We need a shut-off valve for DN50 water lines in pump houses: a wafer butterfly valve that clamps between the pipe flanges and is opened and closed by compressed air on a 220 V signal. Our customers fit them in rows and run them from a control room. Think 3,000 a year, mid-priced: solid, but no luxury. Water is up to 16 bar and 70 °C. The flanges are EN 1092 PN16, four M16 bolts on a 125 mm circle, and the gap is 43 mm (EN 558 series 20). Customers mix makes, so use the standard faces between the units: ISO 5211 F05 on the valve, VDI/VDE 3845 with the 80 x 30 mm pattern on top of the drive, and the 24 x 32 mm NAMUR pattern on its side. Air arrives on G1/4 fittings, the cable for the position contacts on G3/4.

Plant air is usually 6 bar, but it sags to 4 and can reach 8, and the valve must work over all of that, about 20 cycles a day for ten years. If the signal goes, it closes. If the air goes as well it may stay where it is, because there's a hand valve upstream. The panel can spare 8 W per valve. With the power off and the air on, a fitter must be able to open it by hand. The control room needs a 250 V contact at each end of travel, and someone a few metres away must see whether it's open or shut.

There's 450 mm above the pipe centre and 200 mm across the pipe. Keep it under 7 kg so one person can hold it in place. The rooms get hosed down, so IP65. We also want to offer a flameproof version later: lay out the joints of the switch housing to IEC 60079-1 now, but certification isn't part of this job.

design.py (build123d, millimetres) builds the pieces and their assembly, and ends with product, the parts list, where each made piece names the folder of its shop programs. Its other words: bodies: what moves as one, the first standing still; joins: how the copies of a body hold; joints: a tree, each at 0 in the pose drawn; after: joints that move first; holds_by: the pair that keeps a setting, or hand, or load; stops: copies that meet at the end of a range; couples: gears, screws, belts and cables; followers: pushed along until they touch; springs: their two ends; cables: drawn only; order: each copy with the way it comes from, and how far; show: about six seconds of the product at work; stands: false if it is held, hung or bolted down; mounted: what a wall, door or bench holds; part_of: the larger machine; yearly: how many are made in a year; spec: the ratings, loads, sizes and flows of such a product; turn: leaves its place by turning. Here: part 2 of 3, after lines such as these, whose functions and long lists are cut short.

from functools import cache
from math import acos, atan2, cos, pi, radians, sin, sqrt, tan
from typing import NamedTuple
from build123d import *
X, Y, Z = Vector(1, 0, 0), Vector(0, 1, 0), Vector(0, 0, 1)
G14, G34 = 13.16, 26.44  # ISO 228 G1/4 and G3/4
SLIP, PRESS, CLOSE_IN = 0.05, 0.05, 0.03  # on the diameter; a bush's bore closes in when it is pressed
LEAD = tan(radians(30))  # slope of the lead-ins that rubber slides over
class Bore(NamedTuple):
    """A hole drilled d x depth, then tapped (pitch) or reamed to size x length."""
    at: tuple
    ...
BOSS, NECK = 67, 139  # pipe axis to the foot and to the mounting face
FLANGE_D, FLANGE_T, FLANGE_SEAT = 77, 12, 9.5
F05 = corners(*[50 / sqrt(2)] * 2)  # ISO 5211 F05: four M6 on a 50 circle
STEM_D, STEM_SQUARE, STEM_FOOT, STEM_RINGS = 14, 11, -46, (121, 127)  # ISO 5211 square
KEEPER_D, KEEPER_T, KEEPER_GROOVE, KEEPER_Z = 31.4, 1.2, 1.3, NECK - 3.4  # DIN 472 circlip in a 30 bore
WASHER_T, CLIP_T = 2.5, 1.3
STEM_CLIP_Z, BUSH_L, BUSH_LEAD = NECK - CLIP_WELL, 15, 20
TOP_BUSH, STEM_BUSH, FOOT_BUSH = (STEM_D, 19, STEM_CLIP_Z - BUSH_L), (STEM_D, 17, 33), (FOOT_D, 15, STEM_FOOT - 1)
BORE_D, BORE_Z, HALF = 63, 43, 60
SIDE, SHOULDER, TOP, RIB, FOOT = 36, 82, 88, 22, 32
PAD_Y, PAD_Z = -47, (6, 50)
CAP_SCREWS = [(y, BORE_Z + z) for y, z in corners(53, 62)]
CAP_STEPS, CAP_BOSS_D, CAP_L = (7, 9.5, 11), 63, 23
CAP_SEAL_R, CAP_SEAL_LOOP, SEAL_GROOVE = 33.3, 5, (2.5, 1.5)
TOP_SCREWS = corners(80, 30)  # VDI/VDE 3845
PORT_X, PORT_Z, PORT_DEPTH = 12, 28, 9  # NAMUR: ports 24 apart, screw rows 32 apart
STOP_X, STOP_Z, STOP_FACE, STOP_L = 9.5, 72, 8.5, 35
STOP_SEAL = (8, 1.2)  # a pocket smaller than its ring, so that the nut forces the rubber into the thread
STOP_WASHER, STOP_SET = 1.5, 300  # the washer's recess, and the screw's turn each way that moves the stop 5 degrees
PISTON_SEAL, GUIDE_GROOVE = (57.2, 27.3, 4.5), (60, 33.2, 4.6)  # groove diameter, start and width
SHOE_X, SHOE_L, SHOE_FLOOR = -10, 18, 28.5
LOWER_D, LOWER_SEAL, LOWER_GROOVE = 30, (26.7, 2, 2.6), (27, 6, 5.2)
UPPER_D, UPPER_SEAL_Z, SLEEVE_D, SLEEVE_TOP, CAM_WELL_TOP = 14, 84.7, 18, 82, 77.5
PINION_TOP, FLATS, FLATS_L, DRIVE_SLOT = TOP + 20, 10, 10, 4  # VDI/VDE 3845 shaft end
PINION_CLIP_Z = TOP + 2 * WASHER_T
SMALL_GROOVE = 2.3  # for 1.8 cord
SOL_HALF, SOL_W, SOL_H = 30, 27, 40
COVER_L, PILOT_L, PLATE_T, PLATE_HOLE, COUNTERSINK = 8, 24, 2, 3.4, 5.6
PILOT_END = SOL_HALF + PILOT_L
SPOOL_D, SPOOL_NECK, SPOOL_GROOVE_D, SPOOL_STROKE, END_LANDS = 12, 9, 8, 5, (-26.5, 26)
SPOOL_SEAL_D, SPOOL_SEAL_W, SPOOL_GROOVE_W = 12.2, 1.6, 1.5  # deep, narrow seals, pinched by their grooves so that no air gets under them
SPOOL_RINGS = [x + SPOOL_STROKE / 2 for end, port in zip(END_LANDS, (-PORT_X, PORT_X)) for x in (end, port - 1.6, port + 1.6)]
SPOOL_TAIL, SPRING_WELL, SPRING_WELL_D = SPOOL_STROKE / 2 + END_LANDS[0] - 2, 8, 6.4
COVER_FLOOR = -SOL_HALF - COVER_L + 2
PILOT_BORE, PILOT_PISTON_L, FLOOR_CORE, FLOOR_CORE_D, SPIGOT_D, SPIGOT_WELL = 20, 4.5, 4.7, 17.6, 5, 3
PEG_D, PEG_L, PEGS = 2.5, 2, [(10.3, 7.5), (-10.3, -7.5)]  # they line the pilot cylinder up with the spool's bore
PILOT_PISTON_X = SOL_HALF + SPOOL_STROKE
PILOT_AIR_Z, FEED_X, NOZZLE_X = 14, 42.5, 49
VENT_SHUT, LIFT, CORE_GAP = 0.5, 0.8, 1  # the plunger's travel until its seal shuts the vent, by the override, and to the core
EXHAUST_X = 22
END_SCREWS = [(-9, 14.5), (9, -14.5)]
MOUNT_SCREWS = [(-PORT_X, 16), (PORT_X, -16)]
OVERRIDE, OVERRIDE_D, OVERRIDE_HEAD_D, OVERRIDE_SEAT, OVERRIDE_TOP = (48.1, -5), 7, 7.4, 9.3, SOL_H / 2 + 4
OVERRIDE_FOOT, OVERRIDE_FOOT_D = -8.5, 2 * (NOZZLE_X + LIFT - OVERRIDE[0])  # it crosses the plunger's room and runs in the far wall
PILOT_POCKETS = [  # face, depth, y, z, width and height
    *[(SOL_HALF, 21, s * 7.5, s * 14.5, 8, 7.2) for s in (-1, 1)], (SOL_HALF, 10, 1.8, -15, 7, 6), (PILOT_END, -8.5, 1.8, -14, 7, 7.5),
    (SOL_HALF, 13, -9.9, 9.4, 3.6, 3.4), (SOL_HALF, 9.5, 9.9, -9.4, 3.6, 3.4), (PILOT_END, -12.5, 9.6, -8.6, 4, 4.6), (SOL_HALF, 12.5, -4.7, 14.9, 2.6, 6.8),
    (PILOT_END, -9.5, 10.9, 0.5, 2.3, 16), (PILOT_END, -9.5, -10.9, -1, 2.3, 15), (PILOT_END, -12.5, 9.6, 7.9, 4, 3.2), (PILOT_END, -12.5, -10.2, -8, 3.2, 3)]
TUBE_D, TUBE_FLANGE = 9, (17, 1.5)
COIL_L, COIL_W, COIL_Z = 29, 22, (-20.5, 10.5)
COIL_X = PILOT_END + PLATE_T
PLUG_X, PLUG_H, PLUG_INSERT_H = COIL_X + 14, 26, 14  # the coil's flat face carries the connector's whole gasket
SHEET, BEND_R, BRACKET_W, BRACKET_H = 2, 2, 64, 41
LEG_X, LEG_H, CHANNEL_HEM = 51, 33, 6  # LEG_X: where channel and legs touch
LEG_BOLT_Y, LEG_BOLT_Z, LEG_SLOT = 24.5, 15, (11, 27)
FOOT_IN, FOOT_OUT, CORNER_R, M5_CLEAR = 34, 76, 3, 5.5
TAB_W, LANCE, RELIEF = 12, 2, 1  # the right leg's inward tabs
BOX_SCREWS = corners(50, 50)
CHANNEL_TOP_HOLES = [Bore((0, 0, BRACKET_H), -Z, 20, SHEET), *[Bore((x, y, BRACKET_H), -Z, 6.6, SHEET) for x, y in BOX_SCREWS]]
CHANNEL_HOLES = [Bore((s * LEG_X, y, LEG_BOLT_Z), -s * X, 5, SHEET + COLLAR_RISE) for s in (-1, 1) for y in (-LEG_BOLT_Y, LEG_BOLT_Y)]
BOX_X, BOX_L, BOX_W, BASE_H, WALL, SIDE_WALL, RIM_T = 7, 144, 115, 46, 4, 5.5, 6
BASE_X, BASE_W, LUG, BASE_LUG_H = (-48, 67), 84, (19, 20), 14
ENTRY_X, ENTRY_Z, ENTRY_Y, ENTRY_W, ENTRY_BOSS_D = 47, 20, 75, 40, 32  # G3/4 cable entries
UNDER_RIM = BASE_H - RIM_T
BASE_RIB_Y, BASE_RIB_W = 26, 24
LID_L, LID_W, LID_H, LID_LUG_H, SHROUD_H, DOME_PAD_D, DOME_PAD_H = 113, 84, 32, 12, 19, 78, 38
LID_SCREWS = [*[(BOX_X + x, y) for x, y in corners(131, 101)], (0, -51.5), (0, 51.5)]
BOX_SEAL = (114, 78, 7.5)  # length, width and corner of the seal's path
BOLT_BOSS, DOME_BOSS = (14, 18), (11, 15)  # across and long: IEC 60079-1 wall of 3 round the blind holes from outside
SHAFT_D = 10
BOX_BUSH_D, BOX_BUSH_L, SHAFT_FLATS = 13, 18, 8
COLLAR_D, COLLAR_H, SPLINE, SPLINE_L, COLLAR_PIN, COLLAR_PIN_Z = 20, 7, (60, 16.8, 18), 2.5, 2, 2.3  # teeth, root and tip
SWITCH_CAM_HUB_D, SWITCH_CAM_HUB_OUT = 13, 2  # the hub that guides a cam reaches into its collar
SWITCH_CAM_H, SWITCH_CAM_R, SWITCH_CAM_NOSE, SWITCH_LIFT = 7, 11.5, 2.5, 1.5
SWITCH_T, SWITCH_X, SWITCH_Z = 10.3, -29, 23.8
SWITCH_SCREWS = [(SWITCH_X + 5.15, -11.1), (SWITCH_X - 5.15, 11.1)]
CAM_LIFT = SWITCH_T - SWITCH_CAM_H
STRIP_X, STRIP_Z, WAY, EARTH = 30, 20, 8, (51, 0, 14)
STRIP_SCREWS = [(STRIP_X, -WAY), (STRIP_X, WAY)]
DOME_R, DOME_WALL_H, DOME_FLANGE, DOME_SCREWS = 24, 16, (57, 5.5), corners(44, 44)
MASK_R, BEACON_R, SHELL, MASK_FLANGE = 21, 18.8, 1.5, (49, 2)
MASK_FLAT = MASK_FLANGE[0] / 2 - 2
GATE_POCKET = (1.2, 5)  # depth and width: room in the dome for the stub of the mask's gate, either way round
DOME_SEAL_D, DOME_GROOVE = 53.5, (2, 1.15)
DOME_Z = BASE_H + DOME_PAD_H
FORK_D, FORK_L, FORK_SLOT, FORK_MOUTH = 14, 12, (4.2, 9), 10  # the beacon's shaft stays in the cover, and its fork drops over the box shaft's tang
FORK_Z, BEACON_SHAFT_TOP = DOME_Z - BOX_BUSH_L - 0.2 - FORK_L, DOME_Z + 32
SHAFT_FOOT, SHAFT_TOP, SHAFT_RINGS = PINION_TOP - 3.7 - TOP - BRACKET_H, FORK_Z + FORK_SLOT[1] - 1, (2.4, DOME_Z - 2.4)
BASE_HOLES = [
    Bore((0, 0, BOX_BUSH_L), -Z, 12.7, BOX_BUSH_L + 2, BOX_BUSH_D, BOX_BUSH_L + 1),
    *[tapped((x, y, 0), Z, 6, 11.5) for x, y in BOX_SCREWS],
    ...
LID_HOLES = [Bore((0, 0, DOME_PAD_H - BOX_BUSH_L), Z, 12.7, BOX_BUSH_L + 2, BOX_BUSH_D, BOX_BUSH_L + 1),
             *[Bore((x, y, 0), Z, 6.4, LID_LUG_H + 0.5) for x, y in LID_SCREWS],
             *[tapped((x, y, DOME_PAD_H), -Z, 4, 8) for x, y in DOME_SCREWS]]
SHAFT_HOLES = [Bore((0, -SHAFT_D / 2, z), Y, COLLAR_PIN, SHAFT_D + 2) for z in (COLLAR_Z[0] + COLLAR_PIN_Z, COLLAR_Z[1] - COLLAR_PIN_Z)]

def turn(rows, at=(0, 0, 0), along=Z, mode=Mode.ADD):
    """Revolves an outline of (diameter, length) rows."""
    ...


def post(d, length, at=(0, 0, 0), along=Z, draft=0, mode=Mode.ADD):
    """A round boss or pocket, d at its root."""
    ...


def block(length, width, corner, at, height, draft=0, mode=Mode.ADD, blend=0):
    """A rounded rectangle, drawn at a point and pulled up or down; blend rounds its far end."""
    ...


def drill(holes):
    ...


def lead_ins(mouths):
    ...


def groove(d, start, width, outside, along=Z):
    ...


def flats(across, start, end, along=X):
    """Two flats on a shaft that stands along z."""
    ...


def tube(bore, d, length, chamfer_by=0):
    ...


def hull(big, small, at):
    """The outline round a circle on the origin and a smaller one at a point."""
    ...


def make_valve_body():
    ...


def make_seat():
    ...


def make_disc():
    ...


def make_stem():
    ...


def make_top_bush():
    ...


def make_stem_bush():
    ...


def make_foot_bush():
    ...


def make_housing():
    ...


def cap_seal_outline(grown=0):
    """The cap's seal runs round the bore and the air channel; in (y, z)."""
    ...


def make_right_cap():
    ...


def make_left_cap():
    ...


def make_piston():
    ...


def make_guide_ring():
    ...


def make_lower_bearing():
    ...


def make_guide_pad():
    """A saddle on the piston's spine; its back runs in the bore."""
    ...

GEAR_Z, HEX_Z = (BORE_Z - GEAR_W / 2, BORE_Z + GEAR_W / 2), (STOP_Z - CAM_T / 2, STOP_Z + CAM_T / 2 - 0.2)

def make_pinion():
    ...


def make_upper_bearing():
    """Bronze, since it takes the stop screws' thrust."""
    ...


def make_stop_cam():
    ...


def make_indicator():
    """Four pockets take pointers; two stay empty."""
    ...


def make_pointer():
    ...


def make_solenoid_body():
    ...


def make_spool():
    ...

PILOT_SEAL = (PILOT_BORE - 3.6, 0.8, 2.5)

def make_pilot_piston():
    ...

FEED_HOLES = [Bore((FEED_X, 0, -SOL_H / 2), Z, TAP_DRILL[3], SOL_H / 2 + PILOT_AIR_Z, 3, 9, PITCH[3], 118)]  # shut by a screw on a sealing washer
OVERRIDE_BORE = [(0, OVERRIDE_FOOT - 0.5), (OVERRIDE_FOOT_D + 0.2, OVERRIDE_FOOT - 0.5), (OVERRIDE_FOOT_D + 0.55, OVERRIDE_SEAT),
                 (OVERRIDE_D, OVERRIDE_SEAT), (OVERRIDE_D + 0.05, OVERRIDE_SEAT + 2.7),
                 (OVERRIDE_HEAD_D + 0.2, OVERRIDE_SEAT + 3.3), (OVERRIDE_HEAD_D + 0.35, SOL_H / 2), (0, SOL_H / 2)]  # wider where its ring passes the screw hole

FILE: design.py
@cache
def pilot_housing_moulding():
    floor, well, seat = PILOT_PISTON_X + PILOT_PISTON_L, PILOT_END - 8, PILOT_END - TUBE_FLANGE[1]
    with BuildPart() as part:
        with BuildSketch(Plane.YZ.offset(SOL_HALF)):
            RectangleRounded(SOL_W, SOL_H, 1)
        extrude(amount=PILOT_L, taper=0.6)
        post(PILOT_BORE + 0.1, floor - SOL_HALF, (SOL_HALF, 0, 0), X, 0.6, Mode.SUBTRACT)
        lead_ins([((SOL_HALF, 0, 0), X, PILOT_BORE + 0.1, 1.2)])
        for y, z in PEGS:
            post(PEG_D - SLIP, PEG_L, (SOL_HALF, y, z), -X, 1)
        with BuildSketch(Plane.YZ.offset(floor)):  # the floor is cored beside a rib that stops the piston
            Circle(FLOOR_CORE_D / 2)
            Rectangle(5.2, PILOT_BORE, mode=Mode.SUBTRACT)
        extrude(amount=FLOOR_CORE, taper=1, mode=Mode.SUBTRACT)
        turn([(0, PILOT_END), (TUBE_FLANGE[0] + 0.3, PILOT_END), (TUBE_FLANGE[0] + 0.2, seat - 1.2), (13.2, seat - 1.2), (13, well),
              (4.6, well), (2.6, NOZZLE_X), (0, NOZZLE_X)], along=X, mode=Mode.SUBTRACT)  # armature seat and nozzle
        post(1.7, NOZZLE_X - FEED_X - 0.3, (NOZZLE_X, 0, 0), -X, 1, Mode.SUBTRACT)
        post(2.4, well - floor, (well, 4.5, 0), -X, 1, Mode.SUBTRACT)  # plunger's room to piston
        post(3, FEED_X - SOL_HALF + 1.5, (SOL_HALF, 0, PILOT_AIR_Z), X, 1, Mode.SUBTRACT)
        turn(OVERRIDE_BORE, (*OVERRIDE, 0), mode=Mode.SUBTRACT)
        for y, z in END_SCREWS:
            post(3.9, PILOT_L, (SOL_HALF, y, z), X, 0.6, Mode.SUBTRACT)
        for x, depth, y, z, w, h in PILOT_POCKETS:
            with BuildSketch(Plane.YZ.offset(x)), Locations((y, z)):
                RectangleRounded(w, h, 1)
            extrude(amount=depth, taper=1, mode=Mode.SUBTRACT)
        with Locations((SOL_HALF, 0, -SOL_H / 4 - 2)):  # vent behind the piston
            Box(1.6, 2, SOL_H / 2, mode=Mode.SUBTRACT)
    return part.part


def make_pilot_housing():
    with BuildPart() as part:
        add(pilot_housing_moulding())
        drill(FEED_HOLES)
    return part.part


def make_rear_cover():
    face, back = -SOL_HALF, -SOL_HALF - COVER_L
    with BuildPart() as part:
        with BuildSketch(Plane.YZ.offset(face)):
            RectangleRounded(SOL_W, SOL_H, 1)
        extrude(amount=-COVER_L, taper=1)
        with BuildSketch(Plane.YZ.offset(face)) as hollow:
            RectangleRounded(SOL_W - 4, SOL_H - 4, 1)
            for y, z in END_SCREWS:
                with Locations((y * 1.2, z * 1.1)):
                    RectangleRounded(13, 12, 4, mode=Mode.SUBTRACT)
        extrude(amount=COVER_FLOOR - face, taper=1, mode=Mode.SUBTRACT)
        turn([(SPRING_WELL_D, COVER_FLOOR), (9.8, COVER_FLOOR), (9.4, COVER_FLOOR + 3), (SPRING_WELL_D + 0.4, COVER_FLOOR + 3)], along=X)  # spring seat
        turn([(13.4, COVER_FLOOR), (19.8, COVER_FLOOR), (19.6, face), (17.3, face), (17.2, face - 1.2), (13.6, face - 1.2)], along=X)  # air chamber and its ring's seat
        for y, z in END_SCREWS:
            turn([(0, 0), (6.4, 0), (6.2, COVER_L - 3), (3.5, COVER_L - 3), (3.4, COVER_L), (0, COVER_L)], (back, y, z), X, Mode.SUBTRACT)
    return part.part


def make_coil_plate():
    with BuildPart() as part:
        with BuildSketch():
            RectangleRounded(SOL_W, SOL_H, 1.5)
            Circle(TUBE_D / 2 + 0.2, mode=Mode.SUBTRACT)
            with Locations(END_SCREWS):
                Circle(PLATE_HOLE / 2, mode=Mode.SUBTRACT)
        extrude(amount=PLATE_T)
        for at in END_SCREWS:
            post(COUNTERSINK, PLATE_T, (*at, PLATE_T), -Z, 45, Mode.SUBTRACT)
    return part.part


SECTOR_W = 3.4  # a quarter-turn groove: the pilot screw that lies in it keeps the override in, and stops it at off and on
SECTOR_R, SECTOR_Z = OVERRIDE[1] - END_SCREWS[0][0] - 1.5 - SLIP, END_SCREWS[0][1] - SECTOR_W / 2
OVERRIDE_OUTLINE = [(OVERRIDE_FOOT_D - 0.8, OVERRIDE_FOOT), (OVERRIDE_FOOT_D, OVERRIDE_FOOT + 0.6), (OVERRIDE_FOOT_D, OVERRIDE_SEAT), (OVERRIDE_D - 0.2, OVERRIDE_SEAT),
                    (OVERRIDE_D - 0.2, SECTOR_Z), (OVERRIDE_HEAD_D, SECTOR_Z), (OVERRIDE_HEAD_D, OVERRIDE_TOP - 0.4), (OVERRIDE_HEAD_D - 0.8, OVERRIDE_TOP)]
OVERRIDE_SEAL = (4.5, OVERRIDE_SEAT + 0.6, 2)
OVERRIDE_FLAT, OVERRIDE_FLAT_TOP, OVERRIDE_SLOT = NOZZLE_X - OVERRIDE[0] - 0.4, 5, (1.5, 1.2)


def sector_floor(r, reach):
    """Two flats at right angles, joined by a quarter round."""
    with BuildLine() as line:
        quarter = CenterArc((0, 0), r, 180, 90)
        Line((-r, reach), quarter @ 0)
        Line(quarter @ 1, (reach, -r))
    return line.wire()


def make_override():
    """Off with its slot along the valve; with the slot across, the round side of its foot lifts the plunger."""
    with BuildPart() as part:
        turn([(0, OVERRIDE_FOOT), *OVERRIDE_OUTLINE, (0, OVERRIDE_TOP)])
        groove(*OVERRIDE_SEAL, OVERRIDE_D)
        with BuildSketch(Plane.XY.offset(SECTOR_Z)):
            with BuildLine():
                add(sector_floor(SECTOR_R, OVERRIDE_D))
                Polyline((OVERRIDE_D, -SECTOR_R), (0, -2 * OVERRIDE_D), (-2 * OVERRIDE_D, 0), (-SECTOR_R, OVERRIDE_D))
            make_face()
        extrude(amount=SECTOR_W, dir=Z, mode=Mode.SUBTRACT)
        with Locations((OVERRIDE_FLAT, 0, OVERRIDE_FLAT_TOP)):
            Box(3, 4, OVERRIDE_FLAT_TOP - OVERRIDE_FOOT, align=(Align.MIN, Align.CENTER, Align.MAX), mode=Mode.SUBTRACT)
        with Locations((0, 0, OVERRIDE_TOP)):
            Box(2 * OVERRIDE_D, OVERRIDE_SLOT[0], 2 * OVERRIDE_SLOT[1], mode=Mode.SUBTRACT)
    return part.part


SPOOL_SPRING = dict(wire=0.7, outer=6, active_coils=13, free_length=25.5, fitted_length=SPOOL_TAIL + SPRING_WELL - COVER_FLOOR)
CAM_SPRING = dict(wire=0.9, outer=15.4, active_coils=2, free_length=14, fitted_length=round(CAM_LIFT + 2 * SPLINE_L, 1))


def coil_spring(wire, outer, fitted_length, **_):
    return tube(outer - 2 * wire, outer, fitted_length)


def make_spool_spring():
    return coil_spring(**SPOOL_SPRING)


def make_cam_spring():
    return coil_spring(**CAM_SPRING)


# Bracket

def bent_strip(points, width, y=0):
    """Sheet along a middle line in (x, z), with rounded bends."""
    with BuildPart() as part:
        with BuildSketch(Plane.XZ.offset(-y)):
            with BuildLine():
                FilletPolyline(*points, radius=BEND_R + SHEET / 2)
            trace(line_width=SHEET)
        extrude(amount=width / 2, both=True)
    return part.part


def make_channel():
    x, top = LEG_X - SHEET / 2, BRACKET_H - SHEET / 2
    with BuildPart() as part:
        add(bent_strip([(-x, CHANNEL_HEM), (-x, top), (x, top), (x, CHANNEL_HEM)], BRACKET_W))
        fillet(part.edges().filter_by(Axis.X).group_by(Axis.Z)[0], CORNER_R)
        for hole in CHANNEL_HOLES:
            post(hole.d + SHEET, hole.depth, hole.at, hole.along)
        drill([*CHANNEL_TOP_HOLES, *CHANNEL_HOLES])
    return part.part


def leg(foot_end):
    x = LEG_X + SHEET / 2
    with BuildPart() as part:
        add(bent_strip([(x, LEG_H), (x, SHEET / 2), (foot_end, SHEET / 2)], BRACKET_W))
        fillet(part.edges().filter_by(Axis.X).group_by(Axis.Z)[-1], CORNER_R)
        fillet([e for e in part.edges().filter_by(Axis.Z) if abs(e.center().X - foot_end) < 0.01], CORNER_R)
        with BuildSketch(Plane.YZ.offset(LEG_X)), Locations(*[(s * LEG_BOLT_Y, sum(LEG_SLOT) / 2) for s in (-1, 1)]):
            SlotCenterToCenter(LEG_SLOT[1] - LEG_SLOT[0], M5_CLEAR, rotation=90)
        extrude(amount=SHEET, mode=Mode.SUBTRACT)
    return part.part


FOOT_HOLES = [Bore((x, y, SHEET), -Z, M5_CLEAR, SHEET) for x, y in TOP_SCREWS if x > 0]


def make_left_leg():
    with BuildPart() as part:
        add(leg(FOOT_IN))
        drill(FOOT_HOLES)
    return part.part


def make_right_leg():
    """Its foot turns outward; two tabs lanced from it turn inward to the actuator's screws."""
    x, bend_top = LEG_X + SHEET / 2, BEND_R + SHEET + RELIEF
    with BuildPart() as part:
        add(leg(FOOT_OUT))
        for hole in FOOT_HOLES:  # the tabs' reliefs run out through the foot's edge
            with Locations((LEG_X - 1, hole.at[1], 0)):
                Box(FOOT_OUT, TAB_W + 2 * LANCE, bend_top, align=(Align.MIN, Align.CENTER, Align.MIN), mode=Mode.SUBTRACT)
            add(bent_strip([(x, bend_top + 1), (x, SHEET / 2), (FOOT_IN, SHEET / 2)], TAB_W, hole.at[1]))
        drill(FOOT_HOLES)
    return part.part

# Switch box

def lugs(height, rim=0):
    """The six screw lugs, on a rim of that thickness."""
    with BuildPart() as part:
        block(BOX_L, BOX_W, 4, (BOX_X, 0, 0), height, 1.5)
        with BuildSketch(Plane.XY.offset(rim)):
            with Locations((BOX_X, 0)):
                Rectangle(BOX_L + 10, BOX_W + 10)
            for x, y in LID_SCREWS:
                out = Vector((x > 0) - (x < 0), (y > 0) - (y < 0))
                corner = (BOX_X + out.X * BOX_L / 2 if x else 0, out.Y * BOX_W / 2)
                with Locations(corner):
                    RectangleRounded(2 * LUG[0] if x else LUG[1], 2 * LUG[1], 2, mode=Mode.SUBTRACT)
        extrude(amount=height, taper=-1.5, mode=Mode.SUBTRACT)
    return part.part


@cache
def box_base_casting():
    middle, length = sum(BASE_X) / 2, BASE_X[1] - BASE_X[0]
    with BuildPart() as part:
        block(BOX_L, BOX_W, 4, (BOX_X, 0, UNDER_RIM), RIM_T, 1.5)
        add(lugs(RIM_T - BASE_LUG_H).moved(Pos(0, 0, UNDER_RIM)))
        block(length, BASE_W, 4, (middle, 0, UNDER_RIM), -UNDER_RIM, 1)
        block(ENTRY_W, 2 * ENTRY_Y + 2, 2, (ENTRY_X, 0, UNDER_RIM), -UNDER_RIM, 1)
        for s in (-1, 1):
            rib_x = BOX_X + BOX_L / 2 - 10.2
            block(20, BASE_RIB_W, 2, (rib_x, s * BASE_RIB_Y, UNDER_RIM), -UNDER_RIM, 1)
            block(10, BASE_RIB_W - 2 * WALL, 2.5, (rib_x + 1, s * BASE_RIB_Y, 0), UNDER_RIM, 2, Mode.SUBTRACT, 1)
            with BuildPart(mode=Mode.SUBTRACT):  # the entry is cored out round its boss
                block(ENTRY_W - 2 * WALL, 29, 2, (ENTRY_X, s * 57, 0), 11, 3)
                post(ENTRY_BOSS_D, ENTRY_Y, (ENTRY_X, 0, ENTRY_Z), s * Y, mode=Mode.SUBTRACT)
        block(length - 2 * SIDE_WALL, BASE_W - 2 * SIDE_WALL, 5, (middle, 0, BASE_H), WALL - BASE_H, 1.5, Mode.SUBTRACT, 2)
        block(WALL, 7 * WAY, 1.5, (STRIP_X, 0, WALL), STRIP_Z - WALL, 2)  # rib under the terminal strip
        bosses = [((0, 0), 23, BOX_BUSH_L), *[(p, *BOLT_BOSS) for p in BOX_SCREWS], *[(p, 9, SWITCH_Z) for p in SWITCH_SCREWS],
                  *[(p, 9, STRIP_Z) for p in STRIP_SCREWS], (EARTH[:2], 10, EARTH[2])]
        for at, d, top in bosses:
            post(d, top - WALL, (*at, WALL), Z, 2.5)
    return part.part


def box_seal_outline(grown=0):
    with BuildSketch() as sketch, Locations((BOX_X, 0)):
        RectangleRounded(BOX_SEAL[0] + 2 * grown, BOX_SEAL[1] + 2 * grown, BOX_SEAL[2] + grown)
    return sketch.sketch


def make_box_base():
    with BuildPart() as part:
        add(box_base_casting())
        with Locations(*[(ENTRY_X, s * (ENTRY_Y + 5), ENTRY_Z) for s in (-1, 1)]):
            Box(2 * ENTRY_W, 10, 2 * BASE_H, mode=Mode.SUBTRACT)
        with BuildSketch(Plane.XY.offset(BASE_H)):
            add(box_seal_outline(SEAL_GROOVE[0] / 2))
            add(box_seal_outline(-SEAL_GROOVE[0] / 2), mode=Mode.SUBTRACT)
        extrude(amount=-SEAL_GROOVE[1], mode=Mode.SUBTRACT)
        drill(BASE_HOLES)
    return part.part


@cache
def box_cover_casting():
    with BuildPart() as shell:
        block(LID_L, LID_W, 4, (BOX_X, 0, 0), LID_H, 1)
        fillet(shell.faces().sort_by(Axis.Z)[-1].edges(), 2)
        post(DOME_PAD_D, DOME_PAD_H - LID_H, (0, 0, LID_H), Z, 5)
        fillet(shell.faces().sort_by(Axis.Z)[-1].edges(), 1.5)
    with BuildPart() as part:
        add(lugs(SHROUD_H, RIM_T))
        for x, y in LID_SCREWS:  # the screw heads lie in shrouds that open outward
            out = Vector((x > 0) - (x < 0), (y > 0) - (y < 0))
            block(11.6 + 10 * abs(out.X), 21.6, 3, (x + 5 * out.X, y + 5 * out.Y, LID_LUG_H), SHROUD_H, -3, Mode.SUBTRACT)
        add(shell.part)
        block(LID_L - 2 * SIDE_WALL, LID_W - 2 * SIDE_WALL, 3, (BOX_X, 0, 0), LID_H - WALL, 1.8, Mode.SUBTRACT, 1.5)
        post(DOME_PAD_D - 2 * WALL - 1, DOME_PAD_H - LID_H, (0, 0, LID_H - WALL), Z, 5, Mode.SUBTRACT)
        for at, d, length in [((0, 0), 22, BOX_BUSH_L), *[(p, *DOME_BOSS) for p in DOME_SCREWS]]:
            post(d, length - WALL, (*at, DOME_PAD_H - WALL), -Z, 3)
    return part.part


def make_box_cover():
    with BuildPart() as part:
        add(box_cover_casting())
        groove(DOME_SEAL_D - DOME_GROOVE[0], DOME_PAD_H - DOME_GROOVE[1], DOME_GROOVE[1], DOME_SEAL_D + DOME_GROOVE[0] - 1)
        drill(LID_HOLES)
    return part.part


SHAFT_OUTLINE = [(SHAFT_D - 1, SHAFT_FOOT), (SHAFT_D - SLIP, SHAFT_FOOT + 1), (SHAFT_D - SLIP, SHAFT_TOP - 1), (SHAFT_D - 1, SHAFT_TOP)]
SHAFT_GROOVES, BEACON_SHAFT_GROOVES = [[(8, clip, 1.05), (SHAFT_D - 3, ring - SMALL_GROOVE / 2, SMALL_GROOVE)] for clip, ring in zip((-1.15, DOME_Z), SHAFT_RINGS)]
TANG_T, TANG_L, BEACON_HUB_L = DRIVE_SLOT - 0.1, (5.5, 9.5), 7  # at foot and top


def make_box_shaft():
    with BuildPart() as part:
        turn([(0, SHAFT_FOOT), *SHAFT_OUTLINE, (0, SHAFT_TOP)])
        for size in SHAFT_GROOVES:
            groove(*size, SHAFT_D)
        flats(TANG_T, SHAFT_FOOT, SHAFT_FOOT + TANG_L[0], Y)
        flats(TANG_T, SHAFT_TOP - TANG_L[1], SHAFT_TOP, Y)
        drill(SHAFT_HOLES)
    return part.part


BEACON_SHAFT_OUTLINE = [(SHAFT_D - 1, BEACON_SHAFT_TOP), (SHAFT_D - SLIP, BEACON_SHAFT_TOP - 1), (SHAFT_D - SLIP, FORK_Z + FORK_L), (FORK_D, FORK_Z + FORK_L)]


def make_beacon_shaft():
    """Its O-ring keeps it at its angle while the cover is off, and the fork's vee turns it into line as the cover goes on."""
    (width, depth), mouth = FORK_SLOT, FORK_MOUTH / 2
    half = [(mouth, 0), (width / 2, (mouth - width / 2) / LEAD), (width / 2, depth)]
    with BuildPart() as part:
        turn([(0, BEACON_SHAFT_TOP), *BEACON_SHAFT_OUTLINE, (FORK_D, FORK_Z), (0, FORK_Z)])
        for size in BEACON_SHAFT_GROOVES:
            groove(*size, SHAFT_D)
        flats(SHAFT_FLATS - SLIP, BEACON_SHAFT_TOP - BEACON_HUB_L - 1, BEACON_SHAFT_TOP, Y)
        with BuildSketch(Plane.YZ), Locations((0, FORK_Z)):
            Polygon(*half, *[(-y, z) for y, z in half[::-1]], align=None)
        extrude(amount=FORK_D, both=True, mode=Mode.SUBTRACT)
    return part.part


def make_box_bush():
    return tube(SHAFT_D + CLOSE_IN, BOX_BUSH_D + PRESS, BOX_BUSH_L, 0.4)


def spline_outline(play=0):
    count, root, tip = SPLINE
    with BuildSketch() as sketch:
        Polygon(*[Vector(((tip, root)[k % 2] + play) / 2, 0).rotate(Axis.Z, k * 180 / count) for k in range(2 * count)], align=None)
    return sketch.sketch


def make_spline_collar():
    with BuildPart() as part:
        post(COLLAR_D, COLLAR_H, (0, 0, COLLAR_H), -Z, 1)
        with BuildSketch(Plane.XY.offset(COLLAR_H)):
            add(spline_outline())
        extrude(amount=SPLINE_L - 0.2)
        post(SHAFT_D + 0.1, COLLAR_H, draft=-0.5, mode=Mode.SUBTRACT)
        post(SWITCH_CAM_HUB_D + 0.5, COLLAR_H, (0, 0, COLLAR_H - SWITCH_CAM_HUB_OUT - 0.3), draft=-1, mode=Mode.SUBTRACT)
        post(COLLAR_PIN, 2 * COLLAR_D, (0, -COLLAR_D, COLLAR_PIN_Z), Y, mode=Mode.SUBTRACT)
    return part.part


def make_switch_cam():
    """Pushed against the spring, it leaves its spline and can be set tooth by tooth."""
    with BuildPart() as part:
        with BuildSketch(Plane.XY.offset(SWITCH_CAM_H / 2)):
            add(hull(SWITCH_CAM_R, SWITCH_CAM_NOSE, (SWITCH_CAM_NOSE - SWITCH_CAM_R - SWITCH_LIFT, 0)))
        extrude(amount=SWITCH_CAM_H / 2, both=True, taper=1)
        with BuildSketch():
            add(spline_outline(0.25))
        extrude(amount=SPLINE_L, mode=Mode.SUBTRACT)
        post(CAM_SPRING["outer"] + 1.5, SPLINE_L, (0, 0, SWITCH_CAM_H), -Z, 1, Mode.SUBTRACT)
        post(SWITCH_CAM_HUB_D, SPLINE_L + SWITCH_CAM_HUB_OUT, (0, 0, SPLINE_L), -Z, 1)
        post(SWITCH_CAM_HUB_D, SPLINE_L, (0, 0, SWITCH_CAM_H - SPLINE_L), Z, 1)
        for way in (-Z, Z):
            post(SHAFT_D + 0.2, SWITCH_CAM_H, (0, 0, SWITCH_CAM_H / 2), way, -0.5, Mode.SUBTRACT)
    return part.part


def bell(r, start=0, mode=Mode.ADD):
    """A half sphere on a drafted wall."""
    with BuildPart() as body:
        with BuildSketch(Plane.XZ):
            with BuildLine():
                crown = CenterArc((0, DOME_WALL_H), r, 1, 89)
                Polyline(crown @ 1, (0, start), ((crown @ 0).X + ((crown @ 0).Y - start) * tan(radians(1)), start), crown @ 0)
            make_face()
        revolve(axis=Axis.Z)
    add(body.part, mode=mode)


def windows(r):
    """Two opposite quarter openings, along y."""
    with BuildPart() as cutter:
        with BuildSketch(), PolarLocations(0, 2, 90):
            Polygon((8, -7.5), (30, -29.5), (30, 29.5), (8, 7.5), align=None)
        extrude(amount=DOME_WALL_H + r, taper=1)
        bell(r, mode=Mode.INTERSECT)
    return cutter.part


def make_beacon():
    top = BEACON_SHAFT_TOP - DOME_Z
    with BuildPart() as part:
        bell(BEACON_R, 1.5)
        bell(BEACON_R - SHELL, mode=Mode.SUBTRACT)
        add(Rot(0, 0, 90) * windows(BEACON_R + 0.2), mode=Mode.SUBTRACT)  # the lining shows here when the valve is open
        with BuildPart():
            post(SHAFT_D + 3, BEACON_HUB_L + 3, (0, 0, top - BEACON_HUB_L), Z, -1)
            bell(BEACON_R - 0.5, mode=Mode.INTERSECT)
        with BuildSketch(Plane.XY.offset(top)):
            Circle(SHAFT_D / 2)
            Rectangle(SHAFT_D, SHAFT_FLATS, mode=Mode.INTERSECT)
        extrude(amount=-BEACON_HUB_L, taper=-0.5, mode=Mode.SUBTRACT)
    return part.part


LINING_R, LINING_TIGHT = BEACON_R - SHELL - 0.1, 0.1


def make_beacon_lining():
    """Yellow all round; its crown grips the beacon's hub."""
    with BuildPart() as part:
        bell(LINING_R, 1.5)
        bell(LINING_R - SHELL, mode=Mode.SUBTRACT)
        post(SHAFT_D + 3 - LINING_TIGHT, BEACON_HUB_L + 3, (0, 0, BEACON_SHAFT_TOP - DOME_Z - BEACON_HUB_L), Z, -1, Mode.SUBTRACT)
    return part.part


def mask_flange(play=0, mode=Mode.ADD):
    """Its two flats keep the windows in line with the pipe."""
    with BuildPart() as body:
        with BuildSketch():
            Circle(MASK_FLANGE[0] / 2 + play)
            Rectangle(2 * (MASK_FLAT + play), 2 * MASK_FLANGE[0], mode=Mode.INTERSECT)
        extrude(amount=MASK_FLANGE[1], taper=2)
    add(body.part, mode=mode)


def make_mask():
    with BuildPart() as part:
        bell(MASK_R)
        mask_flange()
        bell(MASK_R - SHELL, mode=Mode.SUBTRACT)
        add(windows(MASK_R + 0.2), mode=Mode.SUBTRACT)
    return part.part


def make_dome():
    with BuildPart() as part:
        bell(DOME_R)
        with BuildSketch() as flange:
            Circle(DOME_FLANGE[0] / 2)
            with PolarLocations(Vector(DOME_SCREWS[0]).length - 2, 4, 45):
                SlotCenterToCenter(4, 9.5)
            fillet([v for v in flange.vertices() if abs(Vector(v).length - DOME_FLANGE[0] / 2) < 0.01], 1.5)
        extrude(amount=DOME_FLANGE[1], taper=1)
        bell(DOME_R - 2, mode=Mode.SUBTRACT)
        mask_flange(0.1, Mode.SUBTRACT)
        block(2 * (MASK_FLAT + GATE_POCKET[0]), GATE_POCKET[1], 0.8, (0, 0, 0), MASK_FLANGE[1], 2, Mode.SUBTRACT)
        for at in DOME_SCREWS:
            post(4.6, DOME_FLANGE[1], (*at, 0), Z, 1, Mode.SUBTRACT)
    return part.part


# Bought parts

def hexagon(across, start, height):
    with BuildPart() as body:
        with BuildSketch(Plane.XY.offset(start)):
            RegularPolygon(across / 2, 6, major_radius=False)
        extrude(amount=height)
        c = across * 0.06
        turn([(0, start), (across, start), (across * 1.2, start + 1.3 * c), (across * 1.2, start + height - 1.3 * c),
              (across, start + height), (0, start + height)], mode=Mode.INTERSECT)
    add(body.part)


def shank(d, length):
    c = min(0.12 * d, 0.6)
    turn([(0, 0), (d, 0), (d, c - length), (d - 2 * c, -length), (0, -length)])


@cache
def socket_screw(d, length):
    head, key = {5: (8.5, 4), 6: (10, 5)}[d]
    with BuildPart() as part:
        shank(d, length)
        turn([(0, 0), (head, 0), (head, 0.9 * d), (0.9 * head, d), (0, d)])
        with BuildSketch(Plane.XY.offset(d)):
            RegularPolygon(key / 2, 6, major_radius=False)
        extrude(amount=-0.55 * d, mode=Mode.SUBTRACT)
    return part.part


@cache
def pan_screw(d, length):
    head, high = {3: (5.6, 2.4), 4: (8, 3.1)}[d]
    with BuildPart() as part:
        shank(d, length)
        turn([(0, 0), (head, 0), (head, 0.45 * high), (0.6 * head, high), (0, high)])
        with Locations((0, 0, high)), PolarLocations(0, 2, angular_range=180):
            Box(0.55 * head, 0.2 * d, high, mode=Mode.SUBTRACT)
    return part.part


@cache
def countersunk_screw(d, length):
    with BuildPart() as part:
        shank(d, length)
        post(COUNTERSINK, (COUNTERSINK - d) / 2, along=-Z, draft=45)
        with PolarLocations(0, 2, angular_range=180):
            Box(d, 0.2 * d, 0.8 * d, mode=Mode.SUBTRACT)
    return part.part


@cache
def hex_bolt(d, length, flange=0):
    with BuildPart() as part:
        shank(d, length)
        hexagon({5: 8, 6: 10}[d], 0, 5.4 if flange else {5: 3.5, 6: 4}[d])
        if flange:
            turn([(0, 0), (flange, 0), (flange, 1), (8, 1.9), (0, 1.9)])
    return part.part


def make_lock_nut():
    with BuildPart() as part:
        hexagon(10, 0, 5.2)
        post(6, 5.2, mode=Mode.SUBTRACT)
    return part.part


@cache
def e_clip(bore, d, t):
    with BuildPart() as part:
        add(tube(bore, d, t))
        with Locations((d / 2, 0, 0)):
            Box(d, 0.85 * bore, 3 * t, mode=Mode.SUBTRACT)
    return part.part


def make_keeper_ring():
    with BuildPart() as part:
        with BuildSketch():
            Circle(KEEPER_D / 2)
            Circle(KEEPER_D / 2 - 3, mode=Mode.SUBTRACT)
            with PolarLocations(KEEPER_D / 2 - 2.6, 2, -20, 40, endpoint=True):  # eyes for the pliers
                Circle(2.4)
                Circle(1, mode=Mode.SUBTRACT)
            Rectangle(KEEPER_D, 4.5, align=(Align.MIN, Align.CENTER), mode=Mode.SUBTRACT)
        extrude(amount=KEEPER_T)
    return part.part


def make_spool_ring():
    """As it sits, stretched into its groove."""
    with BuildPart() as part:
        with BuildSketch(Plane.XZ), Locations(((SPOOL_SEAL_D + SPOOL_GROOVE_D) / 4, 0)):
            SlotOverall((SPOOL_SEAL_D - SPOOL_GROOVE_D) / 2, SPOOL_SEAL_W)
        revolve(axis=Axis.Z)
    return part.part


@cache
def o_ring(bore, cord):
    with BuildPart() as part:
        Torus((bore + cord) / 2, cord / 2)
    return part.part


def laid_ring(outline, cord=2):
    """An O-ring as it lies in a groove that isn't round."""
    path = outline.wire()
    with BuildPart() as part:
        with BuildSketch(Plane(path @ 0, z_dir=path % 0)):
            Circle(cord / 2)
        sweep(path=path)
    return part.part


def fluted_knob(d, start, height, flutes):
    with BuildPart() as body:
        with BuildSketch(Plane.XY.offset(start)):
            Circle(d / 2)
            with PolarLocations(d / 2 + 2, flutes):
                Circle(3, mode=Mode.SUBTRACT)
        extrude(amount=height)
    add(body.part)


def make_silencer():
    with BuildPart() as part:
        shank(G14, 6)
        hexagon(17, 0, 4)
        post(14, 2, (0, 0, 4), draft=30)
        post(8, 10, (0, 0, -6), mode=Mode.SUBTRACT)
    return part.part


TUBE_END, PLUNGER_L = COIL_X + COIL_L + 5, 20
PLUNGER_END, VENT_SEAL_D, VENT_SEAL_SUNK = NOZZLE_X + PLUNGER_L, 3, 2.5
NOZZLE_SEAL_D, NOZZLE_SEAL_SUNK, NOZZLE_SEAL_SQUEEZE = 4, 1.5, 0.2


def make_armature_tube():
    seat = PILOT_END - TUBE_FLANGE[1]
    with BuildPart() as part:
        turn([(7.6, seat), (TUBE_FLANGE[0], seat), (TUBE_FLANGE[0], PILOT_END), (TUBE_D, PILOT_END), (TUBE_D, COIL_X + COIL_L - 1), (8, COIL_X + COIL_L - 1),
              (8, TUBE_END), (1.4, TUBE_END), (1.4, PLUNGER_END + CORE_GAP), (7.6, PLUNGER_END + CORE_GAP)], along=X)
    return part.part


def make_plunger():
    with BuildPart() as part:
        turn([(0, 0), (12, 0), (12, 1), (7.5, 1), (7.5, PLUNGER_L), (0, PLUNGER_L)], (NOZZLE_X, 0, 0), X)
        with Locations(*[(PLUNGER_END, 0, s * 3.75) for s in (-1, 1)]):  # flutes to the vent
            Box(2 * PLUNGER_L - 2, 1.5, 2, mode=Mode.SUBTRACT)
        post(VENT_SEAL_D, VENT_SEAL_SUNK, (PLUNGER_END, 0, 0), -X, mode=Mode.SUBTRACT)
        post(NOZZLE_SEAL_D, NOZZLE_SEAL_SUNK, (NOZZLE_X, 0, 0), X, mode=Mode.SUBTRACT)
    return part.part


def make_nozzle_seal():
    """Drawn free; the plunger's spring presses it onto the nozzle."""
    with BuildPart() as part:
        post(NOZZLE_SEAL_D, NOZZLE_SEAL_SUNK + NOZZLE_SEAL_SQUEEZE, (NOZZLE_X + NOZZLE_SEAL_SUNK, 0, 0), -X)
    return part.part


def make_vent_seal():
    """It shuts the vent before the plunger's travel ends, and then gives."""
    with BuildPart() as part:
        post(VENT_SEAL_D, VENT_SEAL_SUNK + CORE_GAP - VENT_SHUT, (PLUNGER_END - VENT_SEAL_SUNK, 0, 0), X)
    return part.part


BLADES = [(4, -5.5, 6.3, 0.8), (4, 5.5, 6.3, 0.8), (-7, 0, 0.8, 6.3)]  # live, neutral and earth


def make_coil():
    with BuildPart() as part:
        with Locations((COIL_X, 0, COIL_Z[0])):
            Box(COIL_L, COIL_W, COIL_Z[1] - COIL_Z[0], align=(Align.MIN, Align.CENTER, Align.MIN))
        fillet(part.edges().filter_by(Axis.X).group_by(Axis.Z)[-1], 4)
        chamfer(part.faces().sort_by(Axis.X)[-1].edges(), 0.8)
        post(TUBE_D + 0.1, COIL_L, (COIL_X, 0, 0), X, mode=Mode.SUBTRACT)
        post(3, 7, (PLUG_X, 0, COIL_Z[0]), mode=Mode.SUBTRACT)
        for x, y, length, width in BLADES:
            block(length, width, 0.2, (PLUG_X + x, y, COIL_Z[0]), -10)
    return part.part


def make_coil_nut():
    with BuildPart() as part:
        post(20, 2.5)
        fluted_knob(20, 2.5, 5.5, 8)
        post(8, 6, mode=Mode.SUBTRACT)
        with Locations((0, 0, 8)):  # the pilot's vent
            Box(14, 1.5, 4.4, rotation=(0, 0, 50), mode=Mode.SUBTRACT)
    return part.part


PLUG_GLAND, PLUG_GLAND_L, PLUG_BORE, PLUG_NUT_L, PLUG_CABLE_D = (-14, 0, -17), 15, 13, 10, 8
PLUG_MOUTH, PLUG_REBATE, PLUG_GASKET_T, PLUG_GASKET_TIGHT = (26.6, 19.6), 1.2, 1.5, 0.4  # the gasket sits tight in the shell's mouth, over the insert
PLUG_WASHER_SUNK, PLUG_SEAL_SQUEEZE = 0.5, 1

def make_plug_shell():
    with BuildPart() as part:
        block(28, 21, 1.5, (0, 0, 0), -PLUG_H)
        post(17, PLUG_GLAND_L, PLUG_GLAND, -X)
        block(25, 18, 0.5, (0, 0, 0), 1.5 - PLUG_H, mode=Mode.SUBTRACT)
        post(6, PLUG_H - PLUG_INSERT_H, (0, 0, -PLUG_H))
        block(*PLUG_MOUTH, 0.8, (0, 0, 0), -PLUG_REBATE, mode=Mode.SUBTRACT)
        post(PLUG_BORE, PLUG_GLAND_L, PLUG_GLAND, -X, mode=Mode.SUBTRACT)
        post(PLUG_CABLE_D + 1, 2, PLUG_GLAND, X, mode=Mode.SUBTRACT)
        post(3.2, PLUG_H, along=-Z, mode=Mode.SUBTRACT)
        post(7.2, PLUG_WASHER_SUNK, (0, 0, -PLUG_H), mode=Mode.SUBTRACT)
    return part.part


def plug_holes():
    """For the centre screw and the coil's blades."""
    with BuildPart() as holes:
        post(3.2, PLUG_H, (0, 0, 1), -Z)
        for x, y, length, width in BLADES:
            block(length + 0.4, width, 0.2, (x, y, 1), -12)
    return holes.part


def make_plug_insert():
    with BuildPart() as part:
        block(25, 18, 0.5, (0, 0, -PLUG_REBATE), PLUG_REBATE - PLUG_INSERT_H)
        add(plug_holes(), mode=Mode.SUBTRACT)
    return part.part

def make_plug_gasket():
    """Drawn free; the centre screw squeezes it until the shell's rim meets the coil."""
    with BuildPart() as part:
        block(*[side + PLUG_GASKET_TIGHT for side in PLUG_MOUTH], 1, (0, 0, -(PLUG_REBATE + PLUG_GASKET_T) / 2), PLUG_GASKET_T)
        add(plug_holes(), mode=Mode.SUBTRACT)
    return part.part


def make_plug_cable_seal():
    """Drawn free; the nut squeezes it against the shell's wall, so that it grips the cable."""
    return tube(PLUG_CABLE_D - 1, PLUG_BORE, PLUG_GLAND_L - PLUG_NUT_L + PLUG_SEAL_SQUEEZE)


def make_plug_nut():
    with BuildPart() as part:
        post(PLUG_BORE, PLUG_NUT_L, along=-Z)
        fluted_knob(17, 0, 4.5, 6)
        post(PLUG_CABLE_D, 15, (0, 0, -PLUG_NUT_L), mode=Mode.SUBTRACT)
    return part.part


def make_gland():
    with BuildPart() as part:
        shank(G34, 12)
        hexagon(34, 0, 6)
        post(28, 4, (0, 0, 6))
        with BuildSketch(Plane.XY.offset(9)):
            RegularPolygon(17, 6, major_radius=False)
            with PolarLocations(17, 6, 30), GridLocations(0, 1.8, 1, 9):
                Rectangle(0.7, 0.7, mode=Mode.SUBTRACT)
        extrude(amount=16)
        with BuildPart() as nose:
            post(33, 11, (0, 0, 25))
            fillet(nose.edges().sort_by(Axis.Z)[-1], 6.5)
        turn([(0, -12), (19, -12), (19, 8), (15, 8), (15, 32), (19, 33), (19, 36), (0, 36)], mode=Mode.SUBTRACT)
    return part.part


def make_blanking_plug():
    with BuildPart() as part:
        shank(G34, 12)
        post(31, 3, draft=10)
        with BuildSketch(Plane.XY.offset(3)):
            RegularPolygon(6, 6, major_radius=False)
        extrude(amount=-7, mode=Mode.SUBTRACT)
    return part.part


SWITCH_TABS = [(SWITCH_X + x, 20, SWITCH_T / 2) for x in (-5, 0, 5)]


def make_switch():
    with BuildPart() as part:
        block(15.9, 27.8, 2, (SWITCH_X, 0, 0), SWITCH_T)
        with Locations(*[(x, y - 4, z) for x, y, z in SWITCH_TABS]):
            Box(0.8, 8, 4.8)
        post(4.1, 6, (SWITCH_X + 8, 0, SWITCH_T / 2), -X, mode=Mode.SUBTRACT)
        for at in SWITCH_SCREWS:
            post(3.1, SWITCH_T, (*at, 0), mode=Mode.SUBTRACT)
    return part.part


def make_switch_roller():
    """Drawn released, on the cam's low side."""
    with BuildPart() as part:
        post(5, 4.6, (-SWITCH_CAM_R - 2.5, 0, SWITCH_T / 2 - 2.3))
        post(4, -SWITCH_CAM_R - 2.5 - (SWITCH_X + 4), (SWITCH_X + 4, 0, SWITCH_T / 2), X)
    return part.part


WAYS = [(k - 3.5) * WAY for k in range(8)]


def make_terminal_strip():
    with BuildPart() as part:
        block(16, 8 * WAY, 1, (STRIP_X, 0, 0), 6)
        for y in WAYS:
            for x in (-5, 5):
                post(5.5, 8, (STRIP_X + x, y, 6))
                post(3.5, 4, (STRIP_X + x, y, 10), mode=Mode.SUBTRACT)
                post(3, 4, (STRIP_X + x * 1.6, y, 3), X * -x, mode=Mode.SUBTRACT)
        for at in STRIP_SCREWS:
            post(3.2, 6, (*at, 0), mode=Mode.SUBTRACT)
    return part.part


def at(point, along=Z):
    """A place whose z points along a direction."""
    return Plane(point, z_dir=along).location


VALVE = Pos(0, 0, BOSS)
ACTUATOR = VALVE * Pos(0, 0, NECK)
RIGHT = ACTUATOR * Pos(0, 0, BORE_Z)
PISTONS = [RIGHT, RIGHT * Rot(0, 0, 180)]
SOLENOID = ACTUATOR * Pos(0, PAD_Y - SOL_W / 2, PORT_Z)
PLUG = SOLENOID * Pos(PLUG_X, 0, COIL_Z[0])
BRACKET = ACTUATOR * Pos(0, 0, TOP)
BOX = BRACKET * Pos(0, 0, BRACKET_H)
DOME = BOX * Pos(0, 0, DOME_Z)
SWITCHES = [BOX * Pos(0, 0, SWITCH_Z + k * SWITCH_T) for k in (0, 1)]
SEAL_LIFT = SEAL_GROOVE[1] / 2

if __name__ == "__main__":
    pointer, spool_ring, sealing_washer = make_pointer(), make_spool_ring(), tube(3.2, 7, 0.5)
    box_bush, piston, guide_ring, guide_pad = make_box_bush(), make_piston(), make_guide_ring(), make_guide_pad()
    collar, switch_cam, switch, roller = make_spline_collar(), make_switch_cam(), make_switch(), make_switch_roller()
    cap_seal, lock_nut, silencer = laid_ring(cap_seal_outline()), make_lock_nut(), make_silencer()
    big_washer, small_washer, spring_washer, m4_washer = tube(15, 28, WASHER_T), tube(6.4, 11, 1.6), tube(6.1, 9.9, 1.6), tube(4.3, 9, 0.8)
    assembly = Compound(children=[
        VALVE * make_valve_body(),  # Valve body-1
        VALVE * make_seat(),  # Seat-1
        VALVE * make_disc(),  # Disc-1
        VALVE * make_stem(),  # Stem-1
        VALVE * Pos(0, 0, TOP_BUSH[2]) * make_top_bush(),  # Top bush-1
        VALVE * Pos(0, 0, STEM_BUSH[2]) * make_stem_bush(),  # Stem bush-1
        VALVE * Pos(0, 0, FOOT_BUSH[2]) * make_foot_bush(),  # Foot bush-1
        *[VALVE * Pos(0, 0, z) * o_ring(11, 1.8) for z in STEM_RINGS],  # Stem O-ring
        VALVE * Pos(0, 0, KEEPER_Z) * make_keeper_ring(),  # Keeper ring-1
        VALVE * Pos(0, 0, STEM_CLIP_Z + CLIP_T) * big_washer,  # Steel washer-1
        VALVE * Pos(0, 0, STEM_CLIP_Z) * e_clip(12, 23, CLIP_T),  # Clip-1
        *[ACTUATOR * at((x, y, -FLANGE_SEAT), -Z) * spring_washer for x, y in F05],  # Mounting washer
        *[ACTUATOR * at((x, y, -FLANGE_SEAT - 1.6), -Z) * socket_screw(6, 20) for x, y in F05],  # Mounting screw
        ACTUATOR * make_housing(),  # Housing-1
        ACTUATOR * Pos(HALF, 0, 0) * make_right_cap(),  # Right cap-1
        ACTUATOR * Pos(-HALF, 0, 0) * make_left_cap(),  # Left cap-1
        *[ACTUATOR * Plane.YZ.offset(s * (HALF + SEAL_LIFT)).location * cap_seal for s in (-1, 1)],  # Cap seal
        *[ACTUATOR * at((s * (HALF + CAP_STEPS[2]), y, z), s * X) * socket_screw(6, 20) for s in (-1, 1) for y, z in CAP_SCREWS],  # Cap screw
        *[p * piston for p in PISTONS],  # Piston
        *[p * at((PISTON_SEAL[1] + PISTON_SEAL[2] / 2, 0, 0), X) * o_ring(57, 3.5) for p in PISTONS],  # Piston O-ring
        *[p * at((GUIDE_GROOVE[1] + 0.1, 0, 0), X) * guide_ring for p in PISTONS],  # Guide ring
        *[p * Pos(SHOE_X, 0, 0) * guide_pad for p in PISTONS],  # Guide pad
        ACTUATOR * make_pinion(),  # Pinion-1
        ACTUATOR * Pos(0, 0, LOWER_SEAL[1] + LOWER_SEAL[2] / 2) * o_ring(26.5, 2),  # Lower O-ring-1
        ACTUATOR * Pos(0, 0, LOWER_GROOVE[1] + 0.1) * make_lower_bearing(),  # Lower bearing-1
        ACTUATOR * Pos(0, 0, UPPER_SEAL_Z) * o_ring(11, 1.8),  # Upper O-ring-1
        ACTUATOR * Pos(0, 0, CAM_WELL_TOP) * make_upper_bearing(),  # Upper bearing-1
        ACTUATOR * Pos(0, 0, HEX_Z[0]) * make_stop_cam(),  # Stop cam-1
        BRACKET * big_washer,  # Thrust washer-1
        BRACKET * Pos(0, 0, WASHER_T) * big_washer,  # Steel washer-2
        ACTUATOR * Pos(0, 0, PINION_CLIP_Z) * e_clip(12, 23, CLIP_T),  # Clip-2
        *[ACTUATOR * at((s * STOP_X, -STOP_FACE - STOP_L, STOP_Z), -Y) * hex_bolt(6, STOP_L) for s in (-1, 1)],  # Stop screw
        *[ACTUATOR * at((s * STOP_X, STOP_WASHER - 1.6 - SIDE, STOP_Z), -Y) * lock_nut for s in (-1, 1)],  # Lock nut
        *[ACTUATOR * at((s * STOP_X, STOP_WASHER - SIDE, STOP_Z), -Y) * small_washer for s in (-1, 1)],  # Stop washer
        *[ACTUATOR * at((s * STOP_X, STOP_WASHER + STOP_SEAL[1] / 2 - SIDE, STOP_Z), Y) * o_ring(5, 1.5) for s in (-1, 1)],  # Stop O-ring
        BRACKET * make_indicator(),  # Indicator-1
        *[BRACKET * Rot(0, 0, angle) * pointer for angle in (90, -90)],  # Pointer
        SOLENOID * make_solenoid_body(),  # Solenoid body-1
        SOLENOID * make_spool(),  # Spool-1
        *[SOLENOID * at((x, 0, 0), X) * spool_ring for x in SPOOL_RINGS],  # Spool ring
        SOLENOID * at((PILOT_PISTON_X, 0, 0), X) * make_pilot_piston(),  # Pilot piston-1
        SOLENOID * at((PILOT_PISTON_X + PILOT_SEAL[1] + PILOT_SEAL[2] / 2, 0, 0), X) * o_ring(16, 2),  # Pilot O-ring-1
        SOLENOID * at((COVER_FLOOR, 0, 0), X) * make_spool_spring(),  # Spool spring-1
        SOLENOID * make_rear_cover(),  # Rear cover-1
        SOLENOID * at((-SOL_HALF - 0.6, 0, 0), X) * o_ring(14, 1.5),  # Cover O-ring-1
        *[SOLENOID * at((-SOL_HALF - 3, y, z), -X) * pan_screw(3, 8) for y, z in END_SCREWS],  # Cover screw
        SOLENOID * make_pilot_housing(),  # Pilot housing-1
        SOLENOID * at((SOL_HALF - 0.6, 0, PILOT_AIR_Z), X) * o_ring(3, 1.5),  # Channel O-ring-1
        SOLENOID * at((FEED_X, 0, 0.1 - SOL_H / 2), -Z) * sealing_washer,  # Sealing washer-1
        SOLENOID * at((FEED_X, 0, -0.4 - SOL_H / 2), -Z) * pan_screw(3, 8),  # Sealing screw-1
        SOLENOID * Pos(*OVERRIDE, 0) * make_override(),  # Override-1
        SOLENOID * Pos(*OVERRIDE, OVERRIDE_SEAL[1] + OVERRIDE_SEAL[2] / 2) * o_ring(4.5, 1.5),  # Override O-ring-1
        SOLENOID * at((PILOT_END - TUBE_FLANGE[1] - 0.6, 0, 0), X) * o_ring(14, 1.5),  # Armature O-ring-1
        SOLENOID * make_armature_tube(),  # Armature tube-1
        SOLENOID * make_plunger(),  # Plunger-1
        SOLENOID * make_nozzle_seal(),  # Nozzle seal-1
        SOLENOID * make_vent_seal(),  # Vent seal-1
        SOLENOID * Plane.YZ.offset(PILOT_END).location * make_coil_plate(),  # Coil plate-1
        *[SOLENOID * at((COIL_X, y, z), X) * countersunk_screw(3, 30) for y, z in END_SCREWS],  # Pilot screw
        SOLENOID * make_coil(),  # Coil-1
        SOLENOID * at((COIL_X + COIL_L, 0, 0), X) * make_coil_nut(),  # Coil nut-1
        PLUG * make_plug_shell(),  # Plug shell-1
        PLUG * make_plug_insert(),  # Plug insert-1
        PLUG * make_plug_gasket(),  # Plug gasket-1
        PLUG * at(Vector(PLUG_GLAND) + PLUG_SEAL_SQUEEZE / 2 * X, -X) * make_plug_cable_seal(),  # Plug cable seal-1
        PLUG * at(Vector(PLUG_GLAND) - PLUG_GLAND_L * X, -X) * make_plug_nut(),  # Plug nut-1
        PLUG * at((0, 0, PLUG_WASHER_SUNK - PLUG_H), -Z) * sealing_washer,  # Sealing washer-2
        PLUG * at((0, 0, -PLUG_H), -Z) * pan_screw(3, 30),  # Plug screw-1
        *[SOLENOID * at((s * EXHAUST_X, 0, -SOL_H / 2), -Z) * silencer for s in (-1, 1)],  # Silencer
        *[SOLENOID * at((s * PORT_X, SOL_W / 2 - 0.75, 0), Y) * o_ring(15, 2) for s in (-1, 1)],  # Port O-ring
        *[SOLENOID * at((x, 5 - SOL_W / 2, z), -Y) * socket_screw(5, 30) for x, z in MOUNT_SCREWS],  # Solenoid screw
        BRACKET * Rot(0, 0, 180) * make_left_leg(),  # Left leg-1
        BRACKET * make_right_leg(),  # Right leg-1
        BRACKET * make_channel(),  # Channel-1
        *[BRACKET * Pos(x, y, SHEET) * hex_bolt(5, 8) for x, y in TOP_SCREWS],  # Foot bolt
        *[BRACKET * at(Vector(h.at) - SHEET * h.along, -h.along) * hex_bolt(5, 10, 11.8) for h in CHANNEL_HOLES],  # Leg bolt
        *[BOX * at((x, y, -SHEET), -Z) * hex_bolt(6, 12) for x, y in BOX_SCREWS],  # Box bolt
        BOX * make_box_base(),  # Box base-1
        BOX * Pos(0, 0, BASE_H) * make_box_cover(),  # Box cover-1
        BOX * Pos(0, 0, BASE_H - SEAL_LIFT) * laid_ring(box_seal_outline()),  # Box seal-1
        *[BOX * Pos(x, y, BASE_H + LID_LUG_H) * spring_washer for x, y in LID_SCREWS],  # Spring washer
        *[BOX * Pos(x, y, BASE_H + LID_LUG_H + 1.6) * socket_screw(6, 25) for x, y in LID_SCREWS],  # Lid screw
